We build vehicles for the automation teams of machining plants, and several now want the same thing: a tape-following vehicle with a collaborative arm on top that brings a tray to a machine, loads it and drives on. We expect to sell about 60 a year. It's a mid-priced product, so cost matters, but not at the expense of uptime. Their own technicians look after it, so wheels and battery must come out with hand tools while the arm stays on, and a dead vehicle must be pushable.

The arm is settled: six axes, 700 mm reach, 6 kg in the hand, 22 kg itself. Its foot is 180 mm across, with four M10 and two 6 mm dowels on a 150 mm circle. Its controller is 300 x 380 x 190 mm, weighs 14 kg and runs on 22 to 60 V DC; we want 24 V throughout. The deck needs clear room for a 600 x 400 mm tray, no more than 800 mm up. The vehicle carries 100 kg, arm and controller included. Keep it within 1,250 x 550 mm on the floor and under 200 kg empty, arm included. It runs an 8 hour shift on a charge.

It follows magnetic tape indoors at 40 m/min or better, takes 700 mm bends and turns on the spot. The floors are old: any wheel may sit 8 mm high, and slab joints have 3 mm lips. People share the aisles, so it must watch both ways, stop when touched on any side, and stop from full speed within 300 mm when loaded. It has to stand firm while the arm works. We have sheet metal, welding, machining and coating in house, and regular suppliers for castings, mouldings, formed plastics, extrusions, rubber, printed parts, plating and circuit boards.

# The design

**What the floor and the load ask**

At the limits of the brief the vehicle weighs 200 kg, with 64 kg on the deck and, for safety, another 6 kg in the hand: 270 kg. Three cases size the running gear: a 3 mm lip, a stop from full speed, and one wheel 8 mm high. A fourth, the arm at work, sets what happens when it is parked.

**Six wheels on a floor that isn't flat**

Turning on the spot calls for two drive wheels amidships, steered by their speed difference, with castors at the corners. Six wheels fixed to one chassis would leave a drive wheel in the air over a hollow. Sprung drive wheels keep contact, but their grip is set by the spring and doesn't grow with the load.

I use three rockers instead. Each side has a swing arm with the drive wheel 100 mm ahead of its pivot and a rear castor 245 mm behind it. The drive wheel takes about 245/345 = 71 % of what its pivot carries, empty or loaded. Both front castors hang on a cross beam with a third pivot, so the body rests on three points.

An 8 mm rise under a drive wheel turns its rocker by at most 8/315 = 1.5°, and the body pitches about 0.4°. The rockers have 2.5° each way.

The swing arms are 15 mm S235 plate, laser cut, faced and bored. The pivot pin is hardened 42CrMo4. A wheel load of about 590 N acts 38 mm from the pin's shoulder, and side scrub of half that load acts 75 mm below and 100 mm ahead: 22 + 22 = 44 N m, and 30 N m at right angles to it, together 53 N m. On the 16 mm shank, the weakest section, that is 132 MPa; the 0.4 mm root radius, the nut's preload and fatigue must still be added.

**An arm that stands behind its support**

The arm's axis lies 222 mm behind the axle, but the rear pivots lie at 100 mm. With the rockers free, a part held 700 mm behind the arm is 822 mm outside the support. Moving the arm forward to the pivots would still leave the part 700 mm outside, and only 540 mm of deck ahead of the foot. The tray needs 600 mm; the present place gives 662 mm.

So a hydraulic lock stands over each castor's mounting. Its plunger follows the rocker while driving. Parked or without power its valve is shut, and the vehicle stands on four rigid corners. Powered jacks would also do it, but need four driven axes and time at every stop. The side feet asked for below cost drives and time too, so jacks set wide enough to replace both locks and feet must be weighed again.

The foot bolts through an 8 mm aluminium deck into a faced 12.2 mm steel plate, welded between two cross rails. With the arm reaching out in line with one of the M10 screws, the shoulder's 157 N m peak puts about 157/0.15 = 1,050 N on it.

**Drive, brake and battery**

At a 3 mm lip, two front castors with about 480 N each need 2 x 480 x 0.43 = 410 N, plus some 50 N of rolling drag. That is 17 N m at each 150 mm wheel. A 0.64 N m servomotor through a 30:1 hub gear gives 0.64 x 30 x 0.9 = 17 N m rated and 35 N m peak, at 100 rpm: 47 m/min. The gear is rated for 20 N m, 40 N m peak and 3 kN.

The motor's 0.6 N m brake gives 18 N m at the wheel, so both give 480 N. From 0.785 m/s, 270 kg stops in 0.17 m, plus about 0.07 m of delay.

Driving takes about 220 W and arm work about 275 W. A 25.6 V, 100 Ah lithium iron phosphate pack gives about 2,300 Wh before the vehicle parks: 8.4 hours at 275 W. The same 2,560 Wh in lead-acid, at about 35 Wh/kg, would add 50 kg and break the 200 kg limit. The 22 kg pack lies 240 mm ahead of the axle and balances the 22 kg arm.

**A cabinet that opens at the sides**

The chassis is a 6.35 mm base plate with 3 mm aprons welded round it. Above it stands a welded frame of 31.75 mm square tube. A folded load-bearing cabinet would save tube, but its walls would have to stay on. Here the covers carry no structure, and the side openings pass battery and controller.

At 60 a year, laser cutting, bending and welding need no dedicated tools for most pieces. Holes that meet another piece are made after welding. The end covers still need 3 mm of play each side, taken up by self-adjusting rivet nuts. The louvred panels come off a turret punch.

The nose has a slot and lamp pockets that sheet steel would need many pieces for, and an injection mould is hard to justify for 120 a year. It is vacuum formed in ABS with 3° of draft, and one shape serves both ends.

**Seeing the tape and the people**

A board with seven Hall elements at 15 mm pitch steers at each end, 470 mm from the axle, and two more elements read floor codes. Its housing is acetal and its bracket aluminium, so neither disturbs the tape's field.

A 50 mm laser scanner looks out of each nose, and switched safety edges run all round. They stand 40 mm proud, and their ribbon switch lies ahead of a 19 mm chamber, which is meant to give way after it has switched. A configurable safety relay cuts the torque and closes the brakes. The wheels get torque only with the arm at home, and the arm moves only at a monitored standstill.

**Leads that move**

Motor, brake and encoder leads hang in slack loops from the swing arms and rise through split glands that pass their plugs. Most signal leads from the two ends run in two slotted ducts. Battery leads are 16 mm², drive feeds 6 mm². Air enters at the side louvres and leaves by a rear fan.

**Building and servicing it**

Cross beam and drive modules are built on the bench, raised from below until the dowels in their pivot blocks enter the base plate, and bolted from above. Then come locks, bumper, frame, noses, electrics, battery, controller, deck, end covers, arm and side panels.

For a wheel, the skirt, the side safety edge and its rail come off; a screw over the rear castor's seat lifts the wheel, which leaves through a 160 mm opening. The battery, freed of its straps, is lifted over the cable duct and comes out sideways. A key switch opens the brakes for pushing; with a flat battery or none, the same lift screws raise the drive wheels.

**Check against the brief**

- Floor size: met as drawn, 1,140 x 540 mm over the bumper. The second ring of edges and the side feet asked for below must stay within the same 550 mm.
- Deck: met, 710 mm high, with 662 x 460 mm clear ahead of the arm.
- Mass: 177 kg by estimate, before the larger pack and the safety changes still to come, which have 23 kg left; to be weighed.
- Load: 640 N on the deck besides arm and controller. Front castors see about 72 kg each in braking, against 150 kg rated; to be tested.
- Arm's foot and controller: met: M10 and dowels on the 150 mm circle, and 217 mm of height for the controller's 190.
- 24 V throughout: met at the pack's 25.6 V. At its cut-off, 8 x 2.8 = 22.4 V, the leads may lose only 0.4 V to the controller; to be worked out.
- Speed: the drives give 47 m/min against the 40 asked, but its use waits for the rated scanners.
- Turning on the spot: met, the drive wheels stand amidships and the corners sweep 1,188 mm.
- 700 mm bends: to be tested. The sensor crosses the tape at about 42° there.
- 8 mm high wheel: met, under 1.9° of 2.5°.
- 3 mm lips: inside peak torque; grip of about 0.4 is needed, so to be tested on an oily floor.
- Eight hours: 8.4 by estimate from a new pack, with little margin, but 0.8 x 8.4 = 6.7 from one worn to 80 %: missed, so the pack must be a fifth larger; to be tested.
- Stop within 300 mm: 0.24 m calculated, if the drive wheels grip at 480/1,180 = 0.41, more as braking unloads them. An oily floor may call for another tread or a lower speed; to be tested.
- Seeing both ways, stopping when touched: missed. The small scanners are not rated safety parts, so the speed monitor allows 0.1 m/s unless the leading one reports clear. People share the aisles and 0.1 m/s throughout would miss the 40 m/min, so both ends need larger, rated scanners; they cost more and need a wider slot, whose shape and field of view must be worked out. The edge feels only what it meets 24 to 66 mm above the floor, so a touch higher up doesn't stop the vehicle; that takes a second ring of edges at deck height. Its rails would lie across the side panels and end covers, so how they are held, and how the panels still come off, must be worked out. From 0.2 m/s braking would use 11 mm and the delay 0.09 x 200 = 18 mm, 29 mm in all; even an edge that filled the 550 mm would have only 24 mm of chamber. From 0.1 m/s they use 3 + 9 = 12 mm of the 19 mm, at the price of slower docking. Turning on the spot, the edge's corners, 594 mm out, swing faster than the wheels, 200 mm out, so the speed monitor then holds the wheels to 0.1 x 200/594 = 0.034 m/s, and a half turn takes about 19 s. The walls beside the chamber are as thick as those beside the ribbon, but longer, so they may give before it switches; 12 mm must be left when it does. That and the contact force must still be measured.
- Standing firm: missed sideways. Fore and aft about 70 N m is left at the shoulder's peak torque, by estimate. Sideways the arm can overcome the weight, so its ramps are set to 10 rad/s²; to be tested. A setting alone mustn't keep the vehicle upright, so it needs side feet that are lowered when parked; their reach must be worked out, and they cost drives and time at every stop.
- Service with hand tools: met for drive wheels and battery. A castor needs the vehicle jacked up and a cut-down key for its screws; to be tested.
- Pushing when dead: met, against some 50 N and the gears' drag, but the side feet must also rise by hand, or a vehicle that dies on them stays put.
- Cost: not costed; to be done with the three safety changes and the larger pack included.
- Uptime: not shown. A full stop puts 42 J into each brake, so the lives of brakes, bushes and locks must be worked out.

Two more trade-offs remain. The locks are special-order units with no catalogue equivalent, so spares and lead time must be agreed. And the arm's shoulder would clear the console's display by only 14 mm, so its base is limited to -15 to 165°; it reaches the other half circle overhead.

The model below doesn't have the rated scanners, the second ring of edges or the side feet yet, and all three hold up its release, as does the larger pack.

design.py (build123d, millimetres) builds the pieces and their assembly, and ends with product, the parts list, where each made piece names the folder of its shop programs. Its other words: bodies: what moves as one, the first standing still; joins: how the copies of a body hold; joints: a tree, each at 0 in the pose drawn; stops: copies that meet at the end of a range; couples: gears, screws, belts and cables; followers: pushed along until they touch; rolls: how it runs on the floor; cables: drawn only; order: each copy with the way it comes from, and how far; show: about six seconds of the product at work; along: threaded on before the wire is fixed; carries: the load of its use; yearly: how many are made in a year; spec: the ratings, loads, sizes and flows of such a product; drives: what moves each axis; tools: tool points with their payload; unit: two parts of one bought reducer or screw. Part 1 of 5:

FILE: design.py
"""Tape-guided vehicle with a six-axis arm on its deck. The nose points to -y; the origin is on the floor between the drive wheels."""

import functools
import math

from build123d import *


SKIN, BOX_T, TRAY_T, APRON_T, TAB_T, PLATE_T, DECK_T, LUG_T, ARM_PLATE_T = 1.21, 1.52, 1.9, 3.04, 4.76, 6.35, 7.94, 9.53, 12.7
TUBE, TUBE_WALL, TUBE_R = 31.75, 2, 3
CLEAR = {3: 3.4, 4: 4.5, 5: 5.5, 6: 6.6, 8: 9, 10: 11}  # ISO 273 clearance holes
PITCH = {3: 0.5, 4: 0.7, 5: 0.8, 6: 1, 8: 1.25, 10: 1.5, 16: 2}
FINE_PITCH = 1.5  # of glands and buttons
LEAD_IN = 0.5  # chamfer of bearing seats and pilots
COVER_HOLE = 5  # for M4, with room for the welded frame's scatter
COVER_PLAY = 3  # on each side, between a wrap-round cover and the tabs, rear posts and top rails that it slides over
COVER_NUT = (10, 15, 11)  # hole, sleeve, shank: the sleeve stands 1 proud of its tab until the screw runs it out to the cover
THUMB_HEAD, THUMB_H, THUMB_GROOVES = 16, 3.5, 46  # DIN 653 M4, on the upper side panels
CLINCH = {3: (4.2, 6.3, 1.5), 4: (5.4, 7.9, 2)}  # self-clinching nuts: hole, body, height
RIVET_NUT = {4: (6, 10.5, 4.5), 6: (9, 14.5, 6.5)}  # blind rivet nuts: hole, length, thread
RIVET_NUT_SINK, TAPPING_PILOT = 0.5, 2.8  # the pilot is for ST3.5
PANEL_HOLE, PANEL_NECK = 22.3, 22  # IEC 60947-5-1 button hole
NOTCH_W, NOTCH_REACH, NOTCH_PLAY = 3.2, 12.95, 0.3  # its key notch, for switches that are turned

# Heavy swivel castor, 75 x 32
CASTOR_D, CASTOR_W, CASTOR_H, CASTOR_PL, CASTOR_PW, CASTOR_PT, CASTOR_HX, CASTOR_HY = 75, 32, 100, 100, 85, 3, 80, 60
CASTOR_HOLE, CASTOR_OFF, CASTOR_HUB, CASTOR_AXLE, CASTOR_T, CASTOR_RACE, CASTOR_RH, CASTOR_CROWN = 9, 30, 38, 10, 3, 62, 10, 25
# Rubber buffer
BUFFER_D, BUFFER_D2, BUFFER_H, BUFFER_STUD, BUFFER_L, BUFFER_PLATE = 20, 16.8, 20, 6, 18, 1.5
# Emergency stop button, IEC 60947-5-5
STOP_D, STOP_COLLAR, STOP_COLLAR_H, STOP_HEAD, STOP_HEAD_H, STOP_RISE, STOP_TRAVEL, STOP_KEY_D = 22, 29.5, 11, 40, 19, 39, 5, 0
STOP_MAX_PANEL, STOP_NUT_H, STOP_DEEP, STOP_BLOCK_W, STOP_BLOCK_L, STOP_BLOCKS = 5, 6, 47, 10, 38, 2
STOP_SCREW, STOP_TERM_W, STOP_TERM_T, STOP_TERM_L = 5.5, 0, 0, 0
# Circlip DIN 471, 20 mm shaft
CLIP_T, CLIP_LUG, CLIP_B, CLIP_HOLE, CLIP_WIDE, CLIP_GROOVE, CLIP_GAP = 1.2, 4, 2.6, 2, 4, 19, 3.6

# Cabinet
LENGTH, WIDTH, CORNER_R = 1060, 460, 80
HALF_L, HALF_W = LENGTH / 2, WIDTH / 2
SILL_Z, SKIRT_Z, SEAM_Z, DECK_Z, CONSOLE_Z = 67, 207, 450, 710, 775
END_JOINT_Y, REAR_JOINT_Y, DECK_END_Y = 417, 216, 318  # where the covers meet
GAP, TIER_GAP = 0.4, 1.5  # from a cover's edge to the line of its joint; above and below a tier, where the welded frame sets the height
END_DEPTH, HOOD_DEPTH, CONSOLE_DEPTH = HALF_L - END_JOINT_Y, HALF_L - REAR_JOINT_Y, HALF_L - DECK_END_Y - SKIN
FRAME_X, FRAME_TOP = HALF_W - SKIN, DECK_Z - DECK_T
LOWER_TIER = (SKIRT_Z + TIER_GAP, SEAM_Z - PLATE_T / 2 - TIER_GAP)
UPPER_TIER = (SEAM_Z + PLATE_T / 2 + TIER_GAP, FRAME_TOP - TIER_GAP)
LOWER_SCREW_EDGE, PANEL_FLANGE, PANEL_RELIEF, PANEL_POST_GAP = 26, 16, (2, 4), 2
LOWER_SCREWS_Z = (LOWER_TIER[0] + LOWER_SCREW_EDGE, LOWER_TIER[1] - LOWER_SCREW_EDGE)
UPPER_SCREWS_Z, HOOD_SCREWS_Z, END_SCREW_Y = (493, 661), (269, 473, 676), 432
SKIRT_SCREWS_Y, SKIRT_SCREW_Z = (-335, 0, 335), 186
LOUVRE, LOUVRE_Y, LOUVRE_Z, LOUVRE_PITCH, LOUVRES = (125, 14, 4), -273, 532, 21, 6  # long, wide, high
LOUVRES_AT = [(LOUVRE_Y, LOUVRE_Z + k * LOUVRE_PITCH - UPPER_TIER[0]) for k in range(LOUVRES)]
DECK_BREAK = 0.5  # chamfer of the deck's rim, above and below
SINK_D, SINK_DEEPER = 18, 0.04  # for ISO 10642 M8
SOUNDER_Z, SOUNDER_PITCH, SOUNDER_H, SOUNDER_FLANGE = 545, 70, 30, 5

# Recesses in the front covers: wide, high, deep
CONTROL_RECESS, CONTROL_Z, CONTROL_SCREWS = (180, 144, 50), 555, [(0, -82), (0, 82)]
SOCKET_RECESS, SOCKET_Z, SOCKET_SCREWS = (124, 75, 70), 262, [(x, z) for x in (-74, 74) for z in (-28, 28)]
RECESS_FLANGE = 20
PANEL_SCREWS = [(x, z) for x in (-80, 80) for z in (-52, 52)]
STOP_AT, STICK_AT, STICK_GROMMET_AT = (0, -36), (7, 29), (-74, -15)  # on the control panel
STICK, STICK_STOP_X = (146, 54, 22), -49
MAGNET_D, MAGNET_T, MAGNETS_AT = 25, 5, [(-40, 0), (40, 0)]  # in the stick's back
STICK_SLOT, STICK_PLUG_HOLE, STOP_BLOCK_HOLE = 4.5, 20, 44  # the stick's lead goes in with its plug on
GUARD_D, GUARD_W, GUARD_H, GUARD_T = 92, 64, 40, 2
INLET_D, INLET_PITCH, INLET_FLANGE, INLET_BACK = 28, 28, 3, 16  # size 18 round connector
CAP_TAB_AT, CAP_CHAIN_D, CAP_CHAIN_SAG = (-17, -8, 43), 1.5, 33

# Console and rear face
CONSOLE_FLANGE, CONSOLE_SCREW_X, CONSOLE_SCREW_Z, ARM_INLET_AT = 37, 128, 748, (186, 724)
TOWER_AT, DISPLAY_AT, REAR_STOP_AT, BUTTON_AT = (196, 394), (116, 372), (160, 462), (82, 462)
TOWER_D, TOWER_COLLAR, TOWER_POLE, TOWER_TIER, TOWER_ROD, DISPLAY = 25, 32, 44, 31, 6, (100, 52, 7)
FAN_AT, FAN_SIZE, FAN_PITCH, FAN_HOLE, FAN_BORE, FAN_T, FAN_FLANGE = (0, 600), 80, 71.5, 4.3, 76.4, 25, 4  # 80 mm fan
SWITCH_RECESS, SWITCH_Z = (*SOCKET_RECESS[:2], 30), 380  # keeps the rear switches well behind the bumper
ISOLATOR_X, RELEASE_X, NECK_L, CONTACTS_L = 25, -34, 15, 32
ISOLATOR_PEG_D, ISOLATOR_PEG_AT = 5, (0, 19)  # takes the knob's torque
ANTENNA_AT, ANTENNA_D, ANTENNA_H = (-120, 440), 46, 15
STEM_L = 25

# Nose, with the scanner's slot; y runs back from the front face
NOSE_WALL, SLOT_Z, SLOT_BLEND, SLOT_EDGE = 2.7, 128, 8, 4  # the wall is what forming leaves of a 5 mm sheet
SLOT_WALL, SLOT_WALL_R = [(245, 125), (207, 55), (140, 58), (0, 110)], 35
DRAFT = 3  # the nose's sides and the slot's floor narrow toward the front
LAMP, LAMP_X, LAMP_Z, LAMP_SCREW_X, LAMP_SUNK = (100, 24, 4), 97, 92, 45, 4
LAMP_PLAY, LAMP_R, LAMP_POCKET_TAPER, LAMP_POCKET_BLEND = 1.2, 4, 15, 1.5  # a formed pocket has sloping sides
LEAD_HOLE = 14  # a lead goes in with its plug on
LAMP_BAR, LAMP_BAR_NOTCH = (304, 47, 40), (38, 19)  # long, deep, high; wide, from the nose's face
NOSE_SCREWS_AT = [(s * x, 28) for s in (1, -1) for x in (70, 135)]
SCANNER, SCANNER_H, SCANNER_Y, SCANNER_Z, SCANNER_PITCH, SCANNER_PLAY = 50, 70, 38, 126, 26, 1.5
STAND_W, STAND_DEPTH, STAND_FOOT = 50, 36, 19

# Bumper: four safety edges that meet at the end covers' joints
BUMPER_Z, BUMPER_H, BUMPER_PROUD, BUMPER_R, BUMPER_WALL = 45, 42, 40, 8, 3
BUMPER_DEPTH = BUMPER_PROUD + SKIN
CHANNEL_H, CHANNEL_DEPTH, CHANNEL_WALL, CHANNEL_MOUTH = 28, 7, 1.6, 18
LEG_T, LEG_TIP, BARB = 2, 2.2, 0.8
RIBBON_W, RIBBON_T, RIBBON_OUT, RIBBON_HOLE, RIBBON_SHORT = 16, 4, 32, 6, 5
SIDE_CHANNEL_SCREWS, END_CHANNEL_SCREWS, LEG_SCREW_Y = (-380, -245, -110, 110, 245, 380), (-115, -40, 40, 115), 433
SIDE_LEAD, END_LEAD = -405, 136  # where the ribbon switches' leads go in

# Running gear
WHEEL_D, WHEEL_W, TRACK, RIM_D = 150, 40, 400, 130
AXLE_Z, WHEEL_X = WHEEL_D / 2, (TRACK - WHEEL_W) / 2
GEAR_RATIO, GEAR_X, GEAR_SPIGOT, GEAR_FLANGE, GEAR_PCD, GEAR_BOLTS = 30, 162, 82, 110, 98, 6
HUB_D, HUB_FLANGE, HUB_PCD, HUB_BOLTS, HUB_BOLT_SUNK, HUB_BOLT_ROOM, RIM_CHAMFER = 92, 122, 108, 8, 6.5, 11, 1
MOTOR_SQUARE, MOTOR_PILOT, MOTOR_PCD, MOTOR_SHAFT, MOTOR_FLANGE, MOTOR_L = 60, 50, 70, 14, 8, 125
# Three rockers carry the body on three pivots, so that all six wheels follow 10 mm of uneven floor without a spring. Each swing arm has a drive wheel
# ahead of its pivot and a rear castor behind it, and the cross beam has both front castors. The drive wheels carry about half the weight
SWING_T, PIVOT_Y, SWING_RING, SWING_BLEND, SWING_RANGE = 15, 100, 118, 20, 2.5
SWING_UNDER, SWING_KNEE, SWING_TIP_H, SWING_TIP_R, TAIL_L, TOE_L = 20, 125, 24, 3, 268, 110
SWING_X, MOTOR_X = GEAR_X - SWING_T / 2, GEAR_X - SWING_T - 2
MOTOR_LEADS = {"motor": 45, "brake": 88, "encoder": 114}  # outlets, back from the flange
MOTOR_GLANDS_X, MOTOR_LEADS_D = {"motor": 100, "brake": 62, "encoder": 24}, {"motor": 9, "brake": 6, "encoder": 6}
MOTOR_PLUGS = {"motor": (18, 12), "brake": (14, 9), "encoder": (14, 9)}
MOTOR_LEAD_Y, MOTOR_OUTLET_Y = -90, -40
PIN_D, PIN_PLAY, PIN_COLLAR, PIN_COLLAR_H, PIN_ROOT_R, PIN_END = 20, 0.05, 32, 4, 0.4, 3
SHANK_D, SHANK_PLAY, SHANK_L, PIN_WASHER_T = 16, 0.03, 41, 3  # the pin's M16 end
PIN_KEY, PIN_KEY_DEEP, PIN_PILOT, PIN_PILOT_DEEP = 10, 8, 10.2, 11  # a hexagon socket holds the pin while its nut is tightened
BUSH_D, BUSH_PRESS, BUSH_L, BUSH_FLANGE, BUSH_T = 26, 0.04, 20, 32, 3  # ISO 2795 bush, r7 in H7
END_PLAY, SHIM_T = 0.1, 1  # the shim is chosen to give this play
CLIP_SLOT = 1.3  # DIN 471 groove
BLOCK_L, BLOCK_W, BLOCK_HEAD, BLOCK_R, BLOCK_PITCH, BLOCK_THREAD = 44, 60, 24, 21, (24, 40), 14
BLOCK_OFFSET, BLOCK_DOWEL_PITCH, BLOCK_DOWEL_DEEP = BLOCK_W / 2 - BLOCK_R, 44, 10  # its head leans away from the tread
BLOCK_X = GEAR_X + PIN_COLLAR_H + END_PLAY + BUSH_T
CLIP_X = BLOCK_X + BLOCK_L + BUSH_T + END_PLAY + SHIM_T
CASTOR_X, CASTOR_Y, CASTOR_PITCH, SEAT, ROCKER_ROOM = SWING_X, 345, (CASTOR_HY, CASTOR_HX), (86, 102), 25.4
SEAT_T, SEAT_NECK, SEAT_REACH, SEAT_TAPER, SEAT_R = LUG_T, 32, 150, 60, 6  # the rear castor's seat, welded on the swing arm's tail
BEAM_WAIST, BEAM_TAPER = (90, 26), 105  # the cross beam is narrow beside its pivot block, and full width from this far out
WEB_T, WEB_L, WEB_END_H, WEB_FOOT = 15.88, 150, 14, 44  # the web under the cross beam, which holds its pin
BUFFER_Y, LIFT_Y, LIFT_L, WELD_NUT_H, LOCK_NUT_H = -95, 290, 40, 6.5, 4
# A hydraulic lock stands over each castor. Its plunger follows the rocker while the vehicle runs; parked, its valve is shut,
# and the arm works on all four castors as on rigid supports
REAR_LOCK, FRONT_LOCK = (SWING_X, 250), (170, -320)
LOCK_D, LOCK_H, LOCK_FLANGE, LOCK_FLANGE_T, LOCK_PITCH, LOCK_NECK, LOCK_HOLE = 38, 60, 52, 8, 40, 24, 26
LOCK_COIL_D, LOCK_COIL_REACH, LOCK_COIL_Z = 24, 56, 26
PLUNGER_D, PLUNGER_L, PLUNGER_CROWN, PLUNGER_PLAY, LOCK_STROKE = 16, 50, 150, 0.06, 16

# Chassis
BASE_Z = CASTOR_H + ROCKER_ROOM
BASE_TOP, BASE_Y, APRON_Z, END_PLATE_DEPTH, WHEEL_DOOR = BASE_Z + PLATE_T, 416, 25, 100, 80
# The swing arm's stops: its toe meets a rubber buffer, and its castor seat a screw, which also raises the drive wheel off the floor when run in
SWING_SLOPE = math.tan(math.radians(SWING_RANGE))
TAIL_TOP = CASTOR_H - AXLE_Z
TOE_TOP = BASE_Z - BUFFER_H - AXLE_Z - (PIVOT_Y - BUFFER_Y + BUFFER_D2 / 2) * SWING_SLOPE
LIFT_Z = AXLE_Z + (TAIL_TOP + SEAT_T) / math.cos(math.radians(SWING_RANGE)) + (LIFT_Y - PIVOT_Y + 8 / 2) * SWING_SLOPE
# The cross beam's stops are the necks of the front locks
LOCK_NECK_Z = AXLE_Z + (TAIL_TOP + SEAT_T) / math.cos(math.radians(SWING_RANGE)) + (FRONT_LOCK[0] + LOCK_NECK / 2) * SWING_SLOPE
WHEEL_NOTCH_X, WHEEL_NOTCH_Y, WHEEL_NOTCH_R = 136, 72, 20
MOTOR_GLAND, SIGNAL_GLAND, ARM_GLAND, GLAND_H, GLAND_L = 25, 20, 20, 9, 8  # split cable glands, EN 60423 threads; each lead's plug passes its gland's hole
ARM_CABLE, GLAND_PLAY = 8, 0.2
GROMMET_HOLE, GROMMET_BORE, SMALL_GROMMET_HOLE, SMALL_GROMMET_BORE = 20, 16, 8, 5

# Guide sensor: seven Hall elements steer, two read floor codes
GUIDE_Y, GUIDE_Z, GUIDE_BOX, GUIDE_SCREW_X = 60, 24, (192, 44, 18), 89
GUIDE_BOARD, GUIDE_BOARD_SCREW_X, GUIDE_LEDGE, GUIDE_FLOOR, GUIDE_POCKET_R = (160, 30), 75, 7, 3, 4
GUIDE_POCKET, GUIDE_WELL = (164, 34), (138, 28)
GUIDE_SOCKET_AT, HALL_PITCH, CODE_X = (-56, 7), 15, 64
BRACKET_W, BRACKET_FOOT, BRACKET_SCREW_X = 204, 22, 114
BRACKET_DROP = SILL_Z - TAB_T - GUIDE_Z - GUIDE_BOX[2]
BOARD_T, SOCKET_H = 1.6, 11

# Frame
POST_X, POST_Y, MID_POST_Y = FRAME_X - TUBE / 2, 400, 204
POST_Z, INNER_X = BASE_TOP + PLATE_T, FRAME_X - TUBE
TOP_X = POST_X - COVER_PLAY  # of the top rails and the rear posts
POST_L, SHELF_Z = FRAME_TOP - TUBE - POST_Z, SKIRT_SCREW_Z + TUBE / 2
POSTS_Y, FOOT_SCREWS_X = (-POST_Y, MID_POST_Y, POST_Y), (-182, -60, 60, 182)
BATTERY_RAILS_Y, PLATE_RAILS_Y, ARM_RAILS_Y = (-360, -120), (-64, 340), (133, 311)
SHELF_SCREW_X, DUCT_X, DUCT_W, DUCT_H = 84, 184, 22, 40
LUG, LUGS_Y, TAB = 32, (-350, -145, 60, 265), 30
LUG_X = TOP_X - (TUBE + LUG) / 2
MID_RIM, MID_NOSE, MID_BAR = 45, 80, 40
ARM_PLATE_FACED = ARM_PLATE_T - 0.5  # faced after welding
GUSSET_X, GUSSET_H, GUSSET_TIP, GUSSET_GAP = 45, 82, 10, 0.5  # behind the control recess
GUSSET_Y = CONTROL_RECESS[2] + 2 * BOX_T + GUSSET_GAP

# Electrics
BATTERY, BATTERY_Y, BATTERY_GRIP = (334, 210, 180), sum(BATTERY_RAILS_Y) / 2, (14, 110, 30)
BATTERY_SOCKET_Z, BATTERY_SOCKET, BATTERY_PLUG, BATTERY_POLE_X = 150, (56, 30, 24), (47, 21, 56), 11  # on the pack's rear face: wide, high, long
POLE_D, POLE_DEEP, CONTACT_BARREL, GAUGE_PLUG_X, GAUGE_PLUG = 6, 15, (9, 28), -48, (14, 30)
LATCH, LATCH_ROOT, LATCH_BARB, LATCH_RAMP, LATCH_CATCH = (8, 1.5, 32), 4, 0.6, 4, 20  # the plug's latch: wide, thick, long
TRAY_W, TRAY_RIM, STRAP_W, STRAP_T, STRAP_BEND, STRAP_PLAY = 340, 22, 25.4, 3, 3, 0.5
FOAM, FOAM_SQUEEZED = (25, 180, 6), 4
TRAY_TOP = SHELF_Z + TRAY_T
ELECTRICS_Y, ELECTRICS_RIM = sum(PLATE_RAILS_Y) / 2, 15
DRIVE, DRIVE_X, DRIVE_Y, DRIVE_SCREW_Y, DRIVE_TERMINALS = (76, 134, 34), 124, 20, 61, (22, 40)
DRIVE_LEADS = ("encoder", "brake", "motor")  # the plugs along a drive's front edge, from left to right
BOARD, BOARD_Y, BOARD_PITCH, STANDOFF_L = (164, 110), 20, (152, 64), 12
BOARD_Z = SHELF_Z + STANDOFF_L
# Latching JST XA sockets, each pin-out with its own number of ways, so that no plug fits a socket that would harm it; the supply's is a JST VH
SOCKET_PITCH, SOCKET_DEPTH, SOCKET_GAP, SOCKET_ROW_Y, SUPPLY_SOCKET = 2.5, 6.4, 3, 47, (7.9, 8.5)
SUPPLY_PIN_PITCH, SUPPLY_PIN_Y, SUPPLY_PIN_HOLE = 3.96, 0.55, 1.7
SOCKET_WAYS = {"Load socket": 2, "Drive socket": 3, "Board socket": 4, "Scanner socket": 5, "Bus socket": 6, "Tower socket": 7, "Arm socket": 8, "Safety socket": 9}
SOCKET_PLANS = {"Supply socket": SUPPLY_SOCKET, **{kind: ((ways + 1) * SOCKET_PITCH, SOCKET_DEPTH) for kind, ways in SOCKET_WAYS.items()}}
FRONT_SOCKETS = {"left drive": "Drive socket", "battery": "Drive socket", "front guide": "Board socket", "front scanner": "Scanner socket", "front left lamp": "Load socket", "front right lamp": "Load socket",
                 "sounder": "Load socket", "arm": "Arm socket", "supply": "Supply socket", "right drive": "Drive socket"}
REAR_SOCKETS = {"safety": "Safety socket", "rear scanner": "Scanner socket", "radio": "Bus socket", "rear left lamp": "Load socket", "fan": "Load socket",
                "rear guide": "Board socket", "rear right lamp": "Load socket", "tower": "Tower socket", "display": "Bus socket"}
SOCKET_KINDS = FRONT_SOCKETS | REAR_SOCKETS
RAILS_Y, RAIL_L, RAIL_W, RAIL_H, RAIL_SCREWS_X = (150, 290), 334, 35, 7.5, (-150, 0, 150)  # EN 60715 top-hat rails; the leads turn up in the 56 between the rows
RAIL_STOP, RAIL_STOPS_X = (6, 44, 30), ((164, -162), (99, -164))
MODULE_DEPTH, MODULE_SHOULDER, TERMINAL_Y = 84, 18, 32
CLAMP_D, CLAMP_DEEP, CLAMP_DROP = 7.4, 2, 12  # a lead goes into the end face, this far under the shoulder with its screw
MODULES = {  # rail, middle along it, width, height over it, terminals at each end
    "Main fuse": (0, 147, 27, 68, 3), "Distribution block": (0, 106, 52, 48, 6), "First contactor": (0, 56, 45, 80, 3), "Second contactor": (0, 10, 45, 80, 3),
    "Right breaker": (0, -23, 18, 68, 1), "Left breaker": (0, -42, 18, 68, 1), "Arm breaker": (0, -61, 18, 68, 1), "Logic breaker": (0, -80, 18, 68, 1),
    "Converter": (0, -110, 40, 100, 2), "Brake relay": (0, -145, 27, 80, 3),
    "Charge breaker": (1, 86, 18, 68, 1), "Service breaker": (1, 67, 18, 68, 1), "Charge relay": (1, 39, 36, 68, 4), "Radio": (1, -2, 44, 80, 2),
    "Speed monitor": (1, -36, 22, 110, 2), "Safety relay": (1, -104, 112, 110, 14)}
RAIL_TOP = TRAY_TOP + RAIL_H
CONTROLLER, CONTROLLER_Y, CONTROLLER_PITCH, CONTROLLER_FOOT = (300, 380, 190), -140, (240, 410), 3
PLUG_D, PLUG_L = 18, 14
CONTROLLER_Z = SEAM_Z + PLATE_T / 2
CONTROLLER_SOCKETS = {"arm": (100, 130), "plus": (MODULES["Arm breaker"][1], 50), "minus": (84, 50), "signals": (34, 80), "stop": (-100, 50), "home": (-30, 80)}
CONTROLLER_STICK = (STICK_GROMMET_AT[0], CONTROL_Z + STICK_GROMMET_AT[1] - CONTROLLER_Z)

# Arm, TM5M-700
ARM_Y, FOOT_D, FOOT_H, FOOT_RIM, FOOT_PCD, FOOT_SEAT = 222, 180, 66, 8, 150, 12
ARM_OUTLET_ANGLE, ARM_OUTLET_R = 20, 100
DOWEL_D, DOWEL_L, TOOL_PCD, TOOL_THREAD = 6, 14, 50, 10
DOWEL_SEAT, DOWEL_SLOT = DOWEL_D + 0.02, 8  # the foot's dowels slip into the deck: a hole places the arm, and a slot that points at the hole clocks it
LARGE = dict(d=118, long=146, reach=73, ring=6)  # joint modules: barrel, length, joint face to side branch, ring between two links
SMALL = dict(d=90, long=112, reach=53, ring=5)
UPPER_ARM, FOREARM, FOREARM_X, TOOL_L = 329, 311.5, -16, 113
SHOULDER_Z = DECK_Z + FOOT_H + LARGE["ring"] + LARGE["reach"]
ELBOW_Z, WRIST_Y, WRIST_X = SHOULDER_Z + UPPER_ARM, ARM_Y - FOREARM, FOREARM_X - 2 * SMALL["reach"]
TOOL_Y = WRIST_Y - 2 * SMALL["reach"]

UP, DOWN, RIGHT, LEFT, AFT, AHEAD = (0, 0, 1), (0, 0, -1), (1, 0, 0), (-1, 0, 0), (0, 1, 0), (0, -1, 0)
ON, UNDER = (Align.CENTER, Align.CENTER, Align.MIN), (Align.CENTER, Align.CENTER, Align.MAX)
SIDES = (1, -1)
HANGING = Plane((0, 0, 0), RIGHT, AFT)  # a section drawn on it hangs down from z = 0


def facing(point, way, across=None):
    """A place at point whose z runs along way."""
    return Location(Plane(origin=point, x_dir=across, z_dir=way))


def point(place, x=0, y=0, z=0):
    return tuple((place * Pos(x, y, z)).position)


def grid(across, along):
    return [(i * across / 2, j * along / 2) for i in SIDES for j in SIDES]


def circle_of(pcd, count, start=0):
    return [(pcd / 2 * math.cos(a), pcd / 2 * math.sin(a)) for a in (math.radians(start + 360 * k / count) for k in range(count))]


def end_plan(depth, inset=0):
    """The plan of one end of the cabinet, from its face at y = 0 back to depth."""
    with BuildSketch() as plan:
        with Locations((0, inset)):
            Rectangle(WIDTH - 2 * inset, depth - inset, align=(Align.CENTER, Align.MIN))
        fillet(plan.vertices().group_by(Axis.Y)[0], CORNER_R - inset)
    return plan.sketch


def bent(corners, t, r):
    """The section of a sheet t thick whose middle follows the corners, bent to the inside radius r."""
    with BuildSketch() as section:
        with BuildLine() as line:
            FilletPolyline(*corners, radius=r + t / 2)
        trace(line.edges(), line_width=t)
    return section.sketch


def channel(width, height, t, r):
    """A U that stands on its back, by its outside sizes."""
    x = (width - t) / 2
    return bent([(-x, height), (-x, t / 2), (x, t / 2), (x, height)], t, r)


def hat(width, height, foot, t, r=None):
    """A top hat that stands on its feet, by its outside sizes."""
    x, tip = (width - t) / 2, width / 2 + foot
    return bent([(-tip, t / 2), (-x, t / 2), (-x, height - t / 2), (x, height - t / 2), (x, t / 2), (tip, t / 2)], t, r or t)


def turned(outline):
    """A solid of revolution about z from its (radius, z) outline."""
    with BuildPart() as solid:
        with BuildSketch(Plane.XZ):
            Polygon(*outline, align=None)
        revolve(axis=Axis.Z)
    return solid.part


def socket_row(kinds, y):
    """The middles of a row of sockets, side by side about x = 0."""
    rooms = [SOCKET_PLANS[kind][0] + SOCKET_GAP for kind in kinds.values()]
    return {name: (sum(rooms[:k]) + (rooms[k] - sum(rooms)) / 2, y) for k, name in enumerate(kinds)}


# Hole patterns that two pieces share
CASTORS_AT = grid(2 * CASTOR_X, 2 * CASTOR_Y)
SEAT_SCREWS_AT = [(x + i, y + j) for x, y in CASTORS_AT for i, j in grid(*CASTOR_PITCH)]
BLOCK_INSET = BLOCK_X - GEAR_X  # from a rocker's face to its pivot block
BLOCKS = [facing((s * (BLOCK_X + BLOCK_L / 2) - BLOCK_L / 2, PIVOT_Y, AXLE_Z), RIGHT, AFT) for s in SIDES] + [facing((0, WEB_T / 2 + BLOCK_INSET - CASTOR_Y, AXLE_Z), AFT, LEFT)]
BLOCK_BOLTS_AT = [point(block, BLOCK_OFFSET + across, 0, BLOCK_L / 2 + along)[:2] for block in BLOCKS for along, across in grid(*BLOCK_PITCH)]
BLOCK_DOWELS_AT = [point(block, BLOCK_OFFSET + s * BLOCK_DOWEL_PITCH / 2, 0, BLOCK_L / 2)[:2] for block in BLOCKS for s in SIDES]
LOCKS_AT = [(s * x, y) for s in SIDES for x, y in (REAR_LOCK, FRONT_LOCK)]
LOCK_SCREWS_AT = [(x + i, y + j) for x, y in LOCKS_AT for i, j in grid(LOCK_PITCH, LOCK_PITCH)]
BUFFERS_AT, LIFTS_AT = ([(s * SWING_X, y) for s in SIDES] for y in (BUFFER_Y, LIFT_Y))
MOTOR_GLANDS_AT, SIGNAL_GLANDS_AT = ([(s * MOTOR_GLANDS_X[lead], MOTOR_LEAD_Y) for s in SIDES for lead in leads] for leads in (["motor"], ["brake", "encoder"]))
FOOT_SCREWS_AT = [(x, y) for y in POSTS_Y for x in FOOT_SCREWS_X]
DECK_SCREWS_AT = [(s * LUG_X, y) for s in SIDES for y in LUGS_Y]
ARM_BOLTS_AT, ARM_DOWELS_AT = circle_of(FOOT_PCD, 4, 45), circle_of(FOOT_PCD, 2)
DRIVE_SCREWS_AT = [(s * DRIVE_X, DRIVE_Y + j * DRIVE_SCREW_Y) for s in SIDES for j in SIDES]
STANDOFFS_AT = [(x, BOARD_Y + y) for x, y in grid(*BOARD_PITCH)]
RAIL_SCREWS_AT = [(x, y) for y in RAILS_Y for x in RAIL_SCREWS_X]
STRAP_SCREWS_AT, PLATE_SCREWS_AT = ([(s * SHELF_SCREW_X, y) for s in SIDES for y in rails] for rails in (BATTERY_RAILS_Y, PLATE_RAILS_Y))
SIDE_SCREWS_AT = [(y, z) for y in POSTS_Y[:2] for z in LOWER_SCREWS_Z + UPPER_SCREWS_Z] + [(y, SKIRT_SCREW_Z) for y in SKIRT_SCREWS_Y]
END_SCREWS_AT = [(-END_SCREW_Y, z) for z in LOWER_SCREWS_Z + UPPER_SCREWS_Z] + [(END_SCREW_Y, z) for z in HOOD_SCREWS_Z]
GUIDE_LEAD_AT = (GUIDE_SOCKET_AT[0], GUIDE_Y + GUIDE_SOCKET_AT[1])
LAMP_SEATS = [facing((s * LAMP_X, LAMP_SUNK, LAMP_Z - SILL_Z), AHEAD, RIGHT) for s in SIDES]
LAMP_SCREWS_AT = [(s * LAMP_SCREW_X, 0) for s in SIDES]
SLOT_FLOOR = Plane((0, SCANNER_Y, SLOT_Z - SILL_Z)).rotated((DRAFT, 0, 0))
SOCKETS = socket_row(FRONT_SOCKETS, -SOCKET_ROW_Y) | socket_row(REAR_SOCKETS, SOCKET_ROW_Y)
SIDE_RAIL_SCREWS = [facing((0, 0, z), RIGHT) for z in SIDE_CHANNEL_SCREWS]
END_RAIL_SCREWS = [facing((0, 0, z), RIGHT) for z in END_CHANNEL_SCREWS] + [facing((LEG_SCREW_Y + SKIN - HALF_L, 0, s * FRAME_X), (0, 0, s)) for s in SIDES]


# ---------------------------------------------------------------- chassis: one MIG weldment


def make_base_plate():
    with BuildPart() as plate:
        with BuildSketch() as outline:
            Rectangle(2 * (FRAME_X - APRON_T), 2 * BASE_Y)
            with Locations(*[(s * FRAME_X, 0) for s in SIDES]):  # the drive wheels rise through these
                RectangleRounded(2 * (FRAME_X - WHEEL_NOTCH_X), 2 * WHEEL_NOTCH_Y, WHEEL_NOTCH_R, mode=Mode.SUBTRACT)
        extrude(amount=PLATE_T)
        with Locations(*FOOT_SCREWS_AT, *BUFFERS_AT):
            Hole(6 / 2)
        with Locations(*BLOCK_BOLTS_AT, *LIFTS_AT):
            Hole(CLEAR[8] / 2)
        with Locations(*LOCKS_AT):
            Hole(LOCK_HOLE / 2)
        with Locations(*LOCK_SCREWS_AT):
            Hole(5 / 2)
        with Locations(*BLOCK_DOWELS_AT):  # H7; they set the wheels parallel
            Hole(DOWEL_D / 2)
        with Locations(*MOTOR_GLANDS_AT):
            Hole(MOTOR_GLAND / 2)
        with Locations(*SIGNAL_GLANDS_AT):
            Hole(SIGNAL_GLAND / 2)
    return plate.part


def make_apron():
    """The front half of the band that stiffens the base plate and carries the bumper; the drive wheels come out between the halves."""
    x, y = FRAME_X - APRON_T / 2, HALF_L - SKIN - APRON_T / 2
    level, face = BUMPER_Z - APRON_Z, HALF_L - SKIN
    screws_y = [at for at in SIDE_CHANNEL_SCREWS if at < 0] + [-LEG_SCREW_Y]
    with BuildPart() as apron:
        extrude(bent([(-x, -WHEEL_DOOR), (-x, -y), (x, -y), (x, -WHEEL_DOOR)], APRON_T, CORNER_R - SKIN - APRON_T), amount=SILL_Z - APRON_Z, dir=UP)
        with Locations(*[(s * x, -(BASE_Y + WHEEL_DOOR) / 2, 0) for s in SIDES]):
            Box(APRON_T, BASE_Y - WHEEL_DOOR, BASE_TOP - APRON_Z, align=ON)
        with Locations(*[facing((s * FRAME_X, at, level), RIGHT) for at in screws_y for s in SIDES], *[facing((at, -face, level), AFT) for at in END_CHANNEL_SCREWS]):
            Hole(3 / 2, 2 * APRON_T)
        with Locations(facing((FRAME_X, SIDE_LEAD, level), RIGHT), facing((END_LEAD, -face, level), AFT)):
            Hole(SMALL_GROMMET_HOLE / 2, 2 * APRON_T)
    return apron.part


def make_end_plate():
    with BuildPart() as plate:
        extrude(end_plan(END_PLATE_DEPTH, SKIN + APRON_T + 0.1), amount=TAB_T)
        with Locations(*NOSE_SCREWS_AT):
            Hole(CLEAR[4] / 2)
        with Locations(*[(s * BRACKET_SCREW_X, GUIDE_Y) for s in SIDES]):
            Hole(4 / 2)
        with Locations(GUIDE_LEAD_AT):
            Hole(GROMMET_HOLE / 2)
    return plate.part


# ---------------------------------------------------------------- running gear


def make_cross_beam():
    """About the middle between the front castors, whose plates lie under its ends."""
    (waist, neck), tip, wide = (size / 2 for size in BEAM_WAIST), CASTOR_X + SEAT[0] / 2, SEAT[1] / 2
    edge = [(tip, wide), (BEAM_TAPER, wide), (waist, neck), (-waist, neck), (-BEAM_TAPER, wide), (-tip, wide)]
    with BuildPart() as beam:
        with BuildSketch() as outline:
            Polygon(*edge, *[(-x, -y) for x, y in edge], align=None)
            fillet(outline.vertices(), SEAT_R)
        extrude(amount=SEAT_T)
        with Locations(*[(s * CASTOR_X + x, y, SEAT_T) for s in SIDES for x, y in grid(*CASTOR_PITCH)]):
            CounterSinkHole(CLEAR[8] / 2, SINK_D / 2, counter_sink_angle=90)
    return beam.part


def make_beam_web():
    """About its pin's hole; its long edge is welded under the cross beam."""
    tip, foot, end = WEB_L / 2, WEB_FOOT / 2, TAIL_TOP - WEB_END_H
    with BuildPart() as web:
        with BuildSketch() as outline:
            Polygon((tip, TAIL_TOP), (-tip, TAIL_TOP), (-tip, end), (-foot, -foot), (foot, -foot), (tip, end), align=None)
            fillet([v for v in outline.vertices() if v.Y < TAIL_TOP - 1], SEAT_R)
        extrude(amount=WEB_T)
        with Locations((0, 0, WEB_T)):
            CounterSinkHole(SHANK_D / 2, SHANK_D / 2 + LEAD_IN, counter_sink_angle=90)  # H7
    return web.part


def swing_outline():
    """The swing arm from the side: the axle at the origin, the toe at -x, the pivot and the tail at +x."""
    with BuildSketch() as outline:
        Polygon((-TOE_L, TOE_TOP), (-TOE_L, TOE_TOP - SWING_TIP_H), (0, -SWING_UNDER), (SWING_KNEE, -SWING_UNDER), (TAIL_L, TAIL_TOP - SWING_TIP_H), (TAIL_L, TAIL_TOP), (0, TAIL_TOP), (0, TOE_TOP), align=None)
        Circle(SWING_RING / 2)
        fillet([v for v in outline.vertices() if abs(math.hypot(v.X, v.Y) - SWING_RING / 2) < 0.01], SWING_BLEND)
        tips = outline.vertices().group_by(Axis.X)
        fillet(tips[0] + tips[-1], SWING_TIP_R)
    return outline.sketch


def make_swing_arm():
    with BuildPart() as arm:
        extrude(swing_outline(), amount=SWING_T)
        Hole(GEAR_SPIGOT / 2)  # H7 seat of the hub gear
        with Locations((PIVOT_Y, 0)):
            Hole(SHANK_D / 2)
        chamfer([e for e in arm.edges().filter_by(GeomType.CIRCLE) if e.is_closed], LEAD_IN)
        with Locations(*circle_of(GEAR_PCD, GEAR_BOLTS)):
            Hole(CLEAR[6] / 2)
    return arm.part


def make_castor_seat():
    """About the castor's swivel; its neck lies on the swing arm's tail."""
    wide, long = SEAT[0] / 2, SEAT[1] / 2
    with BuildPart() as seat:
        with BuildSketch() as outline:
            Polygon((SEAT_NECK / 2, -SEAT_REACH), (wide, -SEAT_TAPER), (wide, long), (-wide, long), (-wide, -SEAT_TAPER), (-SEAT_NECK / 2, -SEAT_REACH), align=None)
            fillet(outline.vertices(), SEAT_R)
        extrude(amount=SEAT_T)
        with Locations(*[(x, y, SEAT_T) for x, y in grid(*CASTOR_PITCH)]):
            CounterSinkHole(CLEAR[8] / 2, SINK_D / 2, counter_sink_angle=90)
    return seat.part


def block_outline():
    """The pivot block from the side, about its bore."""
    top, heel = BASE_Z - AXLE_Z, BLOCK_W - BLOCK_R
    with BuildSketch() as outline:
        Circle(BLOCK_R)
        Polygon((-BLOCK_R, 0), (BLOCK_R, 0), (heel, top - BLOCK_HEAD), (heel, top), (-BLOCK_R, top), align=None)
        fillet([v for v in outline.vertices() if abs(v.Y) < 0.01 and v.X > 0], 12)
        fillet([v for v in outline.vertices() if abs(v.Y - top + BLOCK_HEAD) < 0.01], 10)
    return outline.sketch


def make_pivot_block():
    pilot, floor = DOWEL_D / 2 - 0.1, BLOCK_DOWEL_DEEP + 0.5  # the drill goes deeper than the reamer
    with BuildPart() as block:
        extrude(block_outline(), amount=BLOCK_L)
        Hole(BUSH_D / 2)  # H7 seat of the bushes
        chamfer([e for e in block.edges().filter_by(GeomType.CIRCLE) if e.is_closed], LEAD_IN)
        with Locations(*[facing((BLOCK_OFFSET + across, BASE_Z - AXLE_Z, BLOCK_L / 2 + along), AFT) for along, across in grid(*BLOCK_PITCH)]):
            Hole(8 / 2, BLOCK_THREAD)
            Hole(6.8 / 2, BLOCK_THREAD + 3 * PITCH[8])
        with Locations(*[facing((BLOCK_OFFSET + s * BLOCK_DOWEL_PITCH / 2, BASE_Z - AXLE_Z, BLOCK_L / 2), AFT) for s in SIDES]):
            Hole(DOWEL_D / 2, BLOCK_DOWEL_DEEP)  # H7
            add(turned([(0, 0), (pilot, 0), (pilot, -floor), (0, -floor - 0.6 * pilot)]), mode=Mode.SUBTRACT)
    return block.part


def pin_outline():
    """(radius, z) from the journal's tip to the threaded end; the collar bears on the swing arm at z = 0."""
    journal, shank, groove = (PIN_D - PIN_PLAY) / 2, (SHANK_D - SHANK_PLAY) / 2, CLIP_X - GEAR_X
    tip = groove + CLIP_SLOT + PIN_END
    return [(journal - 1, tip), (journal, tip - 1), (journal, groove + CLIP_SLOT), (CLIP_GROOVE / 2, groove + CLIP_SLOT), (CLIP_GROOVE / 2, groove), (journal, groove),
            (journal, PIN_COLLAR_H), (PIN_COLLAR / 2, PIN_COLLAR_H), (PIN_COLLAR / 2, 0), (shank, 0), (shank, 1.5 - SHANK_L), (shank - 1.5, -SHANK_L)]


def make_pivot_pin():
    outline = pin_outline()
    with BuildPart() as pin:
        with BuildSketch(Plane.XZ) as section:
            Polygon((0, outline[0][1]), *outline, (0, -SHANK_L), align=None)
            fillet([v for v in section.vertices() if v.X < PIN_D / 2 and -1 < v.Y < PIN_COLLAR_H + 1], PIN_ROOT_R)
        revolve(axis=Axis.Z)
        with Locations((0, 0, outline[0][1])):
            Hole(PIN_PILOT / 2, PIN_PILOT_DEEP)
        with BuildSketch(Plane.XY.offset(outline[0][1])):
            RegularPolygon(PIN_KEY / 2, 6, major_radius=False)
        extrude(amount=-PIN_KEY_DEEP, mode=Mode.SUBTRACT)
    return pin.part


def make_rim():
    with BuildPart() as rim:
        Cylinder(RIM_D / 2, WHEEL_W, align=ON)
        Hole(HUB_D / 2)  # H7 on the hub gear's pilot
        chamfer([e for e in rim.edges().filter_by(GeomType.CIRCLE) if e.radius < RIM_D / 2 - 1], RIM_CHAMFER)
        with Locations(*[(x, y, WHEEL_W) for x, y in circle_of(HUB_PCD, HUB_BOLTS)]):
            CounterBoreHole(CLEAR[6] / 2, HUB_BOLT_ROOM / 2, HUB_BOLT_SUNK)
    return rim.part


def make_tread():
    with BuildPart() as tread:
        Cylinder(WHEEL_D / 2, WHEEL_W, align=ON)
        fillet(tread.edges().filter_by(GeomType.CIRCLE), 4)
        Hole(RIM_D / 2)
    return tread.part


# ---------------------------------------------------------------- frame: one MIG weldment; only the mid plate's edge shows


def tube(length, nuts=(), thread=4, pilots=()):
    """Square tube along z. Its +x wall has countersunk holes for rivet nuts, and pilots for tapping screws."""
    hole = RIVET_NUT[thread][0] / 2
    with BuildPart() as piece:
        with BuildSketch():
            RectangleRounded(TUBE, TUBE, TUBE_R)
            RectangleRounded(TUBE - 2 * TUBE_WALL, TUBE - 2 * TUBE_WALL, TUBE_R - TUBE_WALL, mode=Mode.SUBTRACT)
        extrude(amount=length)
        for z in nuts:
            with Locations(facing((TUBE / 2, 0, z), RIGHT)):
                CounterSinkHole(hole, hole + RIVET_NUT_SINK, 2 * TUBE_WALL, 90)
        for z in pilots:
            with Locations(facing((TUBE / 2, 0, z), RIGHT)):
                Hole(TAPPING_PILOT / 2, 2 * TUBE_WALL)
    return piece.part


def make_post():
    return tube(POST_L, [z - POST_Z for z in LOWER_SCREWS_Z + UPPER_SCREWS_Z])


def make_rear_post():
    return tube(POST_L)


def make_long_rail():
    return tube(POST_Y + MID_POST_Y - TUBE, [y + POST_Y - TUBE / 2 for y in SKIRT_SCREWS_Y[:2]])


def make_short_rail():
    return tube(POST_Y - MID_POST_Y - TUBE, [SKIRT_SCREWS_Y[2] - MID_POST_Y - TUBE / 2])


def make_top_rail():
    return tube(2 * POST_Y + TUBE)


def make_cross_rail():
    return tube(2 * TOP_X - TUBE)


def make_shelf_rail(thread=4):
    return tube(2 * INNER_X, [INNER_X + s * SHELF_SCREW_X for s in SIDES], thread, [INNER_X + s * DUCT_X for s in SIDES])


def make_battery_rail():
    return make_shelf_rail(6)


def make_foot_bar():
    with BuildPart() as bar:
        Box(2 * FRAME_X, TUBE, PLATE_T, align=ON)
        with Locations(*[(x, 0) for x in FOOT_SCREWS_X]):
            Hole(CLEAR[6] / 2)
    return bar.part


def make_mid_plate():
    """Carries the arm's controller; its black edge is the seam between the tiers."""
    bars = [HALF_L + CONTROLLER_Y + s * CONTROLLER_PITCH[1] / 2 for s in (-1, 1)]
    end = HALF_L + MID_POST_Y - TUBE / 2
    windows = [(MID_NOSE, bars[0] - MID_BAR / 2), (bars[0] + MID_BAR / 2, bars[1] - MID_BAR / 2), (bars[1] + MID_BAR / 2, end + MID_BAR)]
    with BuildPart() as plate:
        with BuildSketch():
            add(end_plan(end - 0.1))
            for front, back in windows:
                with Locations((0, (front + back) / 2)):
                    RectangleRounded(WIDTH - 2 * MID_RIM, back - front, 35, mode=Mode.SUBTRACT)
            with Locations(*[(s * HALF_W, HALF_L - POST_Y) for s in SIDES]):  # notches for the front posts
                Rectangle(2 * (HALF_W - INNER_X) + 0.2, TUBE + 0.2, mode=Mode.SUBTRACT)
        extrude(amount=PLATE_T)
        with Locations(*[(x, HALF_L + CONTROLLER_Y + y) for x, y in grid(*CONTROLLER_PITCH)]):
            Hole(6 / 2)
    return plate.part


def make_stop_gusset():
    """Stands on the mid plate, and takes a blow on the front stop button off the cover."""
    with BuildPart() as gusset:
        with BuildSketch() as outline:
            Polygon((0, 0), (MID_NOSE - GUSSET_Y, 0), (GUSSET_TIP, GUSSET_H), (0, GUSSET_H), align=None)
            fillet(outline.vertices().group_by(Axis.Y)[-1], 3)
        extrude(amount=TAB_T)
    return gusset.part


def make_arm_plate():
    with BuildPart() as plate:
        Box(FOOT_D + 20, ARM_RAILS_Y[1] - ARM_RAILS_Y[0] - TUBE, ARM_PLATE_FACED, align=ON)
        with Locations(*ARM_BOLTS_AT):
            Hole(10 / 2)
    return plate.part


def make_deck_lug():
    with BuildPart() as lug:
        with BuildSketch() as outline:
            Rectangle(LUG, LUG)
            fillet(outline.vertices().group_by(Axis.X)[0], 8)
        extrude(amount=LUG_T)
        Hole(8 / 2)
    return lug.part


def make_cover_tab():
    """Its -x edge is welded to a post."""
    with BuildPart() as tab:
        with BuildSketch() as outline:
            with Locations((POST_Y + TUBE / 2 - END_SCREW_Y, 0)):
                Rectangle(TAB - 2, TAB, align=(Align.MIN, Align.CENTER))
            fillet(outline.vertices().group_by(Axis.X)[-1], 6)
        extrude(amount=TAB_T)
        Hole(COVER_NUT[0] / 2)
    return tab.part


# ---------------------------------------------------------------- covers; the sheets' cut edges are brushed to a break of 0.2 to 0.3 before the powder coat


def deck_plan():
    return end_plan(HALF_L + DECK_END_Y)


def dowel_seats():
    """The hole and the slot for the arm's dowels, about the arm's axis."""
    with BuildSketch() as seats:
        with Locations(ARM_DOWELS_AT[0]):
            Circle(DOWEL_SEAT / 2)
        with Locations(ARM_DOWELS_AT[1]):
            SlotOverall(DOWEL_SLOT, DOWEL_SEAT)
    return seats.sketch


def make_deck():
    with BuildPart() as deck:
        extrude(deck_plan(), amount=DECK_T)
        chamfer(deck.faces().filter_by(Plane.XY).edges(), DECK_BREAK)
        extrude(Pos(0, HALF_L + ARM_Y) * dowel_seats(), amount=DECK_T, mode=Mode.SUBTRACT)
        chamfer(deck.edges(Select.LAST).group_by(Axis.Z)[-1], LEAD_IN)
        with Locations(*[(x, HALF_L + y, DECK_T) for x, y in DECK_SCREWS_AT]):
            CounterSinkHole(CLEAR[8] / 2, SINK_D / 2, counter_sink_angle=90)
        with Locations(*[(x, HALF_L + ARM_Y + y) for x, y in ARM_BOLTS_AT]):
            Hole(CLEAR[10] / 2)
    return deck.part


def end_cover(depth, bottom, top, screws_z):
    """A sheet that wraps one end of the cabinet, standing on z = 0."""
    with BuildPart() as cover:
        extrude(end_plan(depth - GAP), amount=top - bottom)
        extrude(end_plan(depth, SKIN), amount=top - bottom, mode=Mode.SUBTRACT)
        with Locations(*[facing((0, HALF_L - END_SCREW_Y, z - bottom), RIGHT) for z in screws_z]):
            Hole(COVER_HOLE / 2, WIDTH)
    return cover.part


def front_cover(tier, screws_z, recess, recess_z, recess_screws):
    with BuildPart() as cover:
        add(end_cover(END_DEPTH, *tier, screws_z))
        with BuildSketch(Plane.XZ):
            with Locations((0, recess_z - tier[0])):
                RectangleRounded(*recess[:2], 1)
                with Locations(*recess_screws):
                    Circle(CLEAR[3] / 2)
        extrude(amount=-SKIN, mode=Mode.SUBTRACT)
    return cover.part

def make_upper_front_cover():
    return front_cover(UPPER_TIER, UPPER_SCREWS_Z, CONTROL_RECESS, CONTROL_Z, CONTROL_SCREWS)


def make_lower_front_cover():
    return front_cover(LOWER_TIER, LOWER_SCREWS_Z, SOCKET_RECESS, SOCKET_Z, SOCKET_SCREWS)


def make_rear_cover():
    bottom = LOWER_TIER[0]
    with BuildPart() as cover:
        add(end_cover(HOOD_DEPTH, bottom, CONSOLE_Z, HOOD_SCREWS_Z))
        with Locations((0, CONSOLE_DEPTH, UPPER_TIER[1] - bottom)):  # its sides step down under the deck
            Box(WIDTH + 2, HOOD_DEPTH, CONSOLE_Z, align=(Align.CENTER, Align.MIN, Align.MIN), mode=Mode.SUBTRACT)
        with BuildSketch(Plane.XZ):  # fan grille and the switches' recess
            with Locations((-FAN_AT[0], FAN_AT[1] - bottom)):
                for z in range(-32, 33, 8):
                    with Locations((0, z)):
                        SlotOverall(round(2 * math.sqrt((FAN_BORE / 2) ** 2 - z**2)), 5)
                with Locations(*grid(FAN_PITCH, FAN_PITCH)):
                    Circle(CLEAR[4] / 2)
            with Locations((0, SWITCH_Z - bottom)):
                RectangleRounded(*SWITCH_RECESS[:2], 1)
                with Locations(*SOCKET_SCREWS):
                    Circle(CLEAR[3] / 2)
        extrude(amount=-SKIN, mode=Mode.SUBTRACT)
    return cover.part


def make_console_top():
    """Welded into the rear cover; its top face is z = 0."""
    inset, middle = SKIN + 0.1, CONSOLE_DEPTH - TRAY_T / 2
    with BuildPart() as top:
        extrude(Plane.YZ * bent([(0, -TRAY_T / 2), (middle, -TRAY_T / 2), (middle, -CONSOLE_FLANGE)], TRAY_T, TRAY_T), amount=HALF_W, both=True)
        extrude(end_plan(CONSOLE_DEPTH + 1, inset), amount=-CONSOLE_FLANGE, mode=Mode.INTERSECT)
        with Locations(*[(-x, HALF_L - y) for x, y in (TOWER_AT, DISPLAY_AT, REAR_STOP_AT, BUTTON_AT, ANTENNA_AT)]):
            Hole(PANEL_HOLE / 2)
        with Locations(*[facing((s * CONSOLE_SCREW_X, CONSOLE_DEPTH, CONSOLE_SCREW_Z - CONSOLE_Z), AFT) for s in SIDES]):
            Hole(CLINCH[4][0] / 2, 2 * TRAY_T)
    return top.part


def make_console_front():
    with BuildPart() as front:
        with BuildSketch():
            with Locations((0, GAP)):
                Rectangle(WIDTH, CONSOLE_Z - DECK_Z - GAP, align=(Align.CENTER, Align.MIN))
            with Locations(*[(s * CONSOLE_SCREW_X, CONSOLE_SCREW_Z - DECK_Z) for s in SIDES]):
                Circle(CLEAR[4] / 2, mode=Mode.SUBTRACT)
            with Locations((ARM_INLET_AT[0], ARM_INLET_AT[1] - DECK_Z)):
                Circle(ARM_GLAND / 2 + 0.15, mode=Mode.SUBTRACT)
        extrude(amount=SKIN)
    return front.part


def flat_panel(front, back, bottom, top, screws):
    """A side panel as seen from outside on the right: x runs aft, y up from its lower edge."""
    with BuildPart() as panel:
        with BuildSketch():
            with Locations((front + GAP, 0)):
                Rectangle(back - front - 2 * GAP, top - bottom, align=(Align.MIN, Align.MIN))
            with Locations(*[(y, z - bottom) for y, z in screws]):
                Circle(COVER_HOLE / 2, mode=Mode.SUBTRACT)
        extrude(amount=SKIN)
    return panel.part


def make_skirt():
    return flat_panel(-END_JOINT_Y, END_JOINT_Y, SILL_Z, SKIRT_Z - GAP, [(y, SKIRT_SCREW_Z) for y in SKIRT_SCREWS_Y])


def make_lower_side_panel():
    """Both long edges are folded in between the posts. Upside down it is the left one."""
    high, t = LOWER_TIER[1] - LOWER_TIER[0], SKIN
    span, middle = POST_Y + MID_POST_Y - TUBE - 2 * PANEL_POST_GAP, (MID_POST_Y - POST_Y) / 2
    with BuildPart() as panel:
        add(flat_panel(-END_JOINT_Y, REAR_JOINT_Y, *LOWER_TIER, [(y, z) for y in POSTS_Y[:2] for z in LOWER_SCREWS_Z]))
        with Locations((middle, high / 2, 0)):
            Box(span, high, t, align=ON, mode=Mode.SUBTRACT)
        extrude(Plane((middle, high / 2, t), AFT, LEFT) * channel(high, PANEL_FLANGE, t, t), amount=span / 2, both=True)
        with BuildSketch():
            with Locations(*[(middle + x, high / 2 + y) for x, y in grid(span + PANEL_RELIEF[0], high)]):
                SlotOverall(2 * PANEL_RELIEF[1], PANEL_RELIEF[0], rotation=90)
        extrude(amount=t, mode=Mode.SUBTRACT)
    return panel.part


def louvre_hood():
    """Stands on z = 0, open toward -y."""
    long, wide, high = LOUVRE
    with BuildPart() as hood:
        with BuildSketch(Plane.YZ):
            Polygon((-wide / 2, 0), (wide / 2, 0), (-wide / 2, high), align=None)
        extrude(amount=long / 2, both=True)
        with BuildSketch(Plane.XZ):
            Trapezoid(long, high, 45, align=(Align.CENTER, Align.MIN))
        extrude(amount=wide / 2, both=True, mode=Mode.INTERSECT)
    return hood.part


def louvred_panel():
    with BuildPart() as panel:
        add(flat_panel(-END_JOINT_Y, REAR_JOINT_Y, *UPPER_TIER, [(y, z) for y in POSTS_Y[:2] for z in UPPER_SCREWS_Z]))
        with Locations(*[(x, y, SKIN) for x, y in LOUVRES_AT]):
            add(louvre_hood())
        with Locations(*LOUVRES_AT):
            add(louvre_hood(), mode=Mode.SUBTRACT)
    return panel.part


def make_upper_right_panel():
    with BuildPart() as panel:
        add(louvred_panel())
        with Locations(*[(s * SOUNDER_PITCH / 2, SOUNDER_Z - UPPER_TIER[0]) for s in SIDES]):
            Hole(CLEAR[3] / 2)
    return panel.part


def make_upper_left_panel():
    with BuildPart() as panel:
        add(louvred_panel())
        mirror(about=Plane.YZ, mode=Mode.REPLACE)
    return panel.part


def recess(across, along, deep, screws):
    """A folded box, open toward +z, its flanges at z = 0 on the two ends of x."""
    t = BOX_T
    with BuildPart() as box:
        extrude(HANGING * hat(across + 2 * t, deep + t, RECESS_FLANGE, t), amount=along / 2 - t, both=True)
        extrude(Plane((0, 0, -deep - t), AFT, RIGHT) * channel(along + 2 * t, deep + t, t, t), amount=across / 2 - t, both=True)
        with Locations(*[(s * (across + t) / 2, 0, -2 * t) for s in SIDES]):  # the walls run on and close the corners
            Box(t, along - GAP, deep - 3 * t, align=UNDER)
        with Locations(*[(0, s * (along + t) / 2, 0) for s in SIDES]):
            Box(across - GAP, t, deep - t, align=UNDER)
        with Locations(*screws):
            Hole(CLINCH[3][0] / 2, 2 * t)
    return box.part


def make_control_recess():
    """Its x stands upright."""
    wide, high, deep = CONTROL_RECESS
    with BuildPart() as box:
        add(recess(high, wide, deep + BOX_T - SKIN, [(z, -x) for x, z in CONTROL_SCREWS]))
        with Locations(*[(z, -x) for x, z in PANEL_SCREWS]):
            Hole(CLINCH[3][0] / 2)
        with Locations((STOP_AT[1], -STOP_AT[0])):
            Hole(STOP_BLOCK_HOLE / 2)
        with Locations((STICK_GROMMET_AT[1], -STICK_GROMMET_AT[0])):
            Hole(STICK_PLUG_HOLE / 2)
    return box.part


def make_socket_recess():
    wide, high, deep = SOCKET_RECESS
    with BuildPart() as box:
        add(recess(wide, high, deep - SKIN, SOCKET_SCREWS))
        Hole(INLET_D / 2 + 0.25)
        with Locations(*grid(INLET_PITCH, INLET_PITCH)):
            Hole(CLINCH[3][0] / 2)
    return box.part


def make_switch_recess():
    wide, high, deep = SWITCH_RECESS
    with BuildPart() as box:
        add(recess(wide, high, deep - SKIN, SOCKET_SCREWS))
        with BuildSketch():  # -y is up
            with Locations((ISOLATOR_X, 0), (RELEASE_X, 0)):
                Circle(PANEL_HOLE / 2)
                Rectangle(NOTCH_W, NOTCH_REACH, align=(Align.CENTER, Align.MAX))
            with Locations(Pos(ISOLATOR_X, 0) * Pos(*ISOLATOR_PEG_AT)):
                Circle((ISOLATOR_PEG_D + NOTCH_PLAY) / 2)
        extrude(amount=-deep - BOX_T, mode=Mode.SUBTRACT)
    return box.part


def make_control_panel():
    with BuildPart() as panel:
        with BuildSketch():
            RectangleRounded(CONTROL_RECESS[0] - 4, CONTROL_RECESS[1] - 4, 2)
            with Locations(STICK_GROMMET_AT):
                Rectangle(CONTROL_RECESS[0], STICK_SLOT, align=(Align.MAX, Align.CENTER), mode=Mode.SUBTRACT)
        extrude(amount=BOX_T)
        with Locations(*PANEL_SCREWS):
            Hole(CLEAR[3] / 2)
        with Locations(STOP_AT):
            Hole(PANEL_HOLE / 2)
        with Locations(STICK_GROMMET_AT):
            Hole(SMALL_GROMMET_HOLE / 2)
    return panel.part


def slot_plan(grown=0):
    """All that lies ahead of the wall of the scanner's slot."""
    wall = SLOT_WALL + [(-x, y) for x, y in SLOT_WALL[-2::-1]]
    with BuildSketch() as plan:
        with BuildLine():
            FilletPolyline(*wall, (-WIDTH, wall[0][1]), (-WIDTH, -CORNER_R), (WIDTH, -CORNER_R), (WIDTH, wall[0][1]), radius=SLOT_WALL_R, close=True)
        make_face()
        if grown:
            offset(amount=grown)
    return plan.sketch


def scanner_slot(grown=0):
    floor = SLOT_FLOOR.offset(-grown)
    with BuildPart() as slot:
        extrude(slot_plan(grown), amount=SKIRT_Z, dir=UP)
        split(bisect_by=floor, keep=Keep.TOP)
        fillet(slot.faces().filter_by(floor).edges(), SLOT_BLEND + grown)
    return slot.part
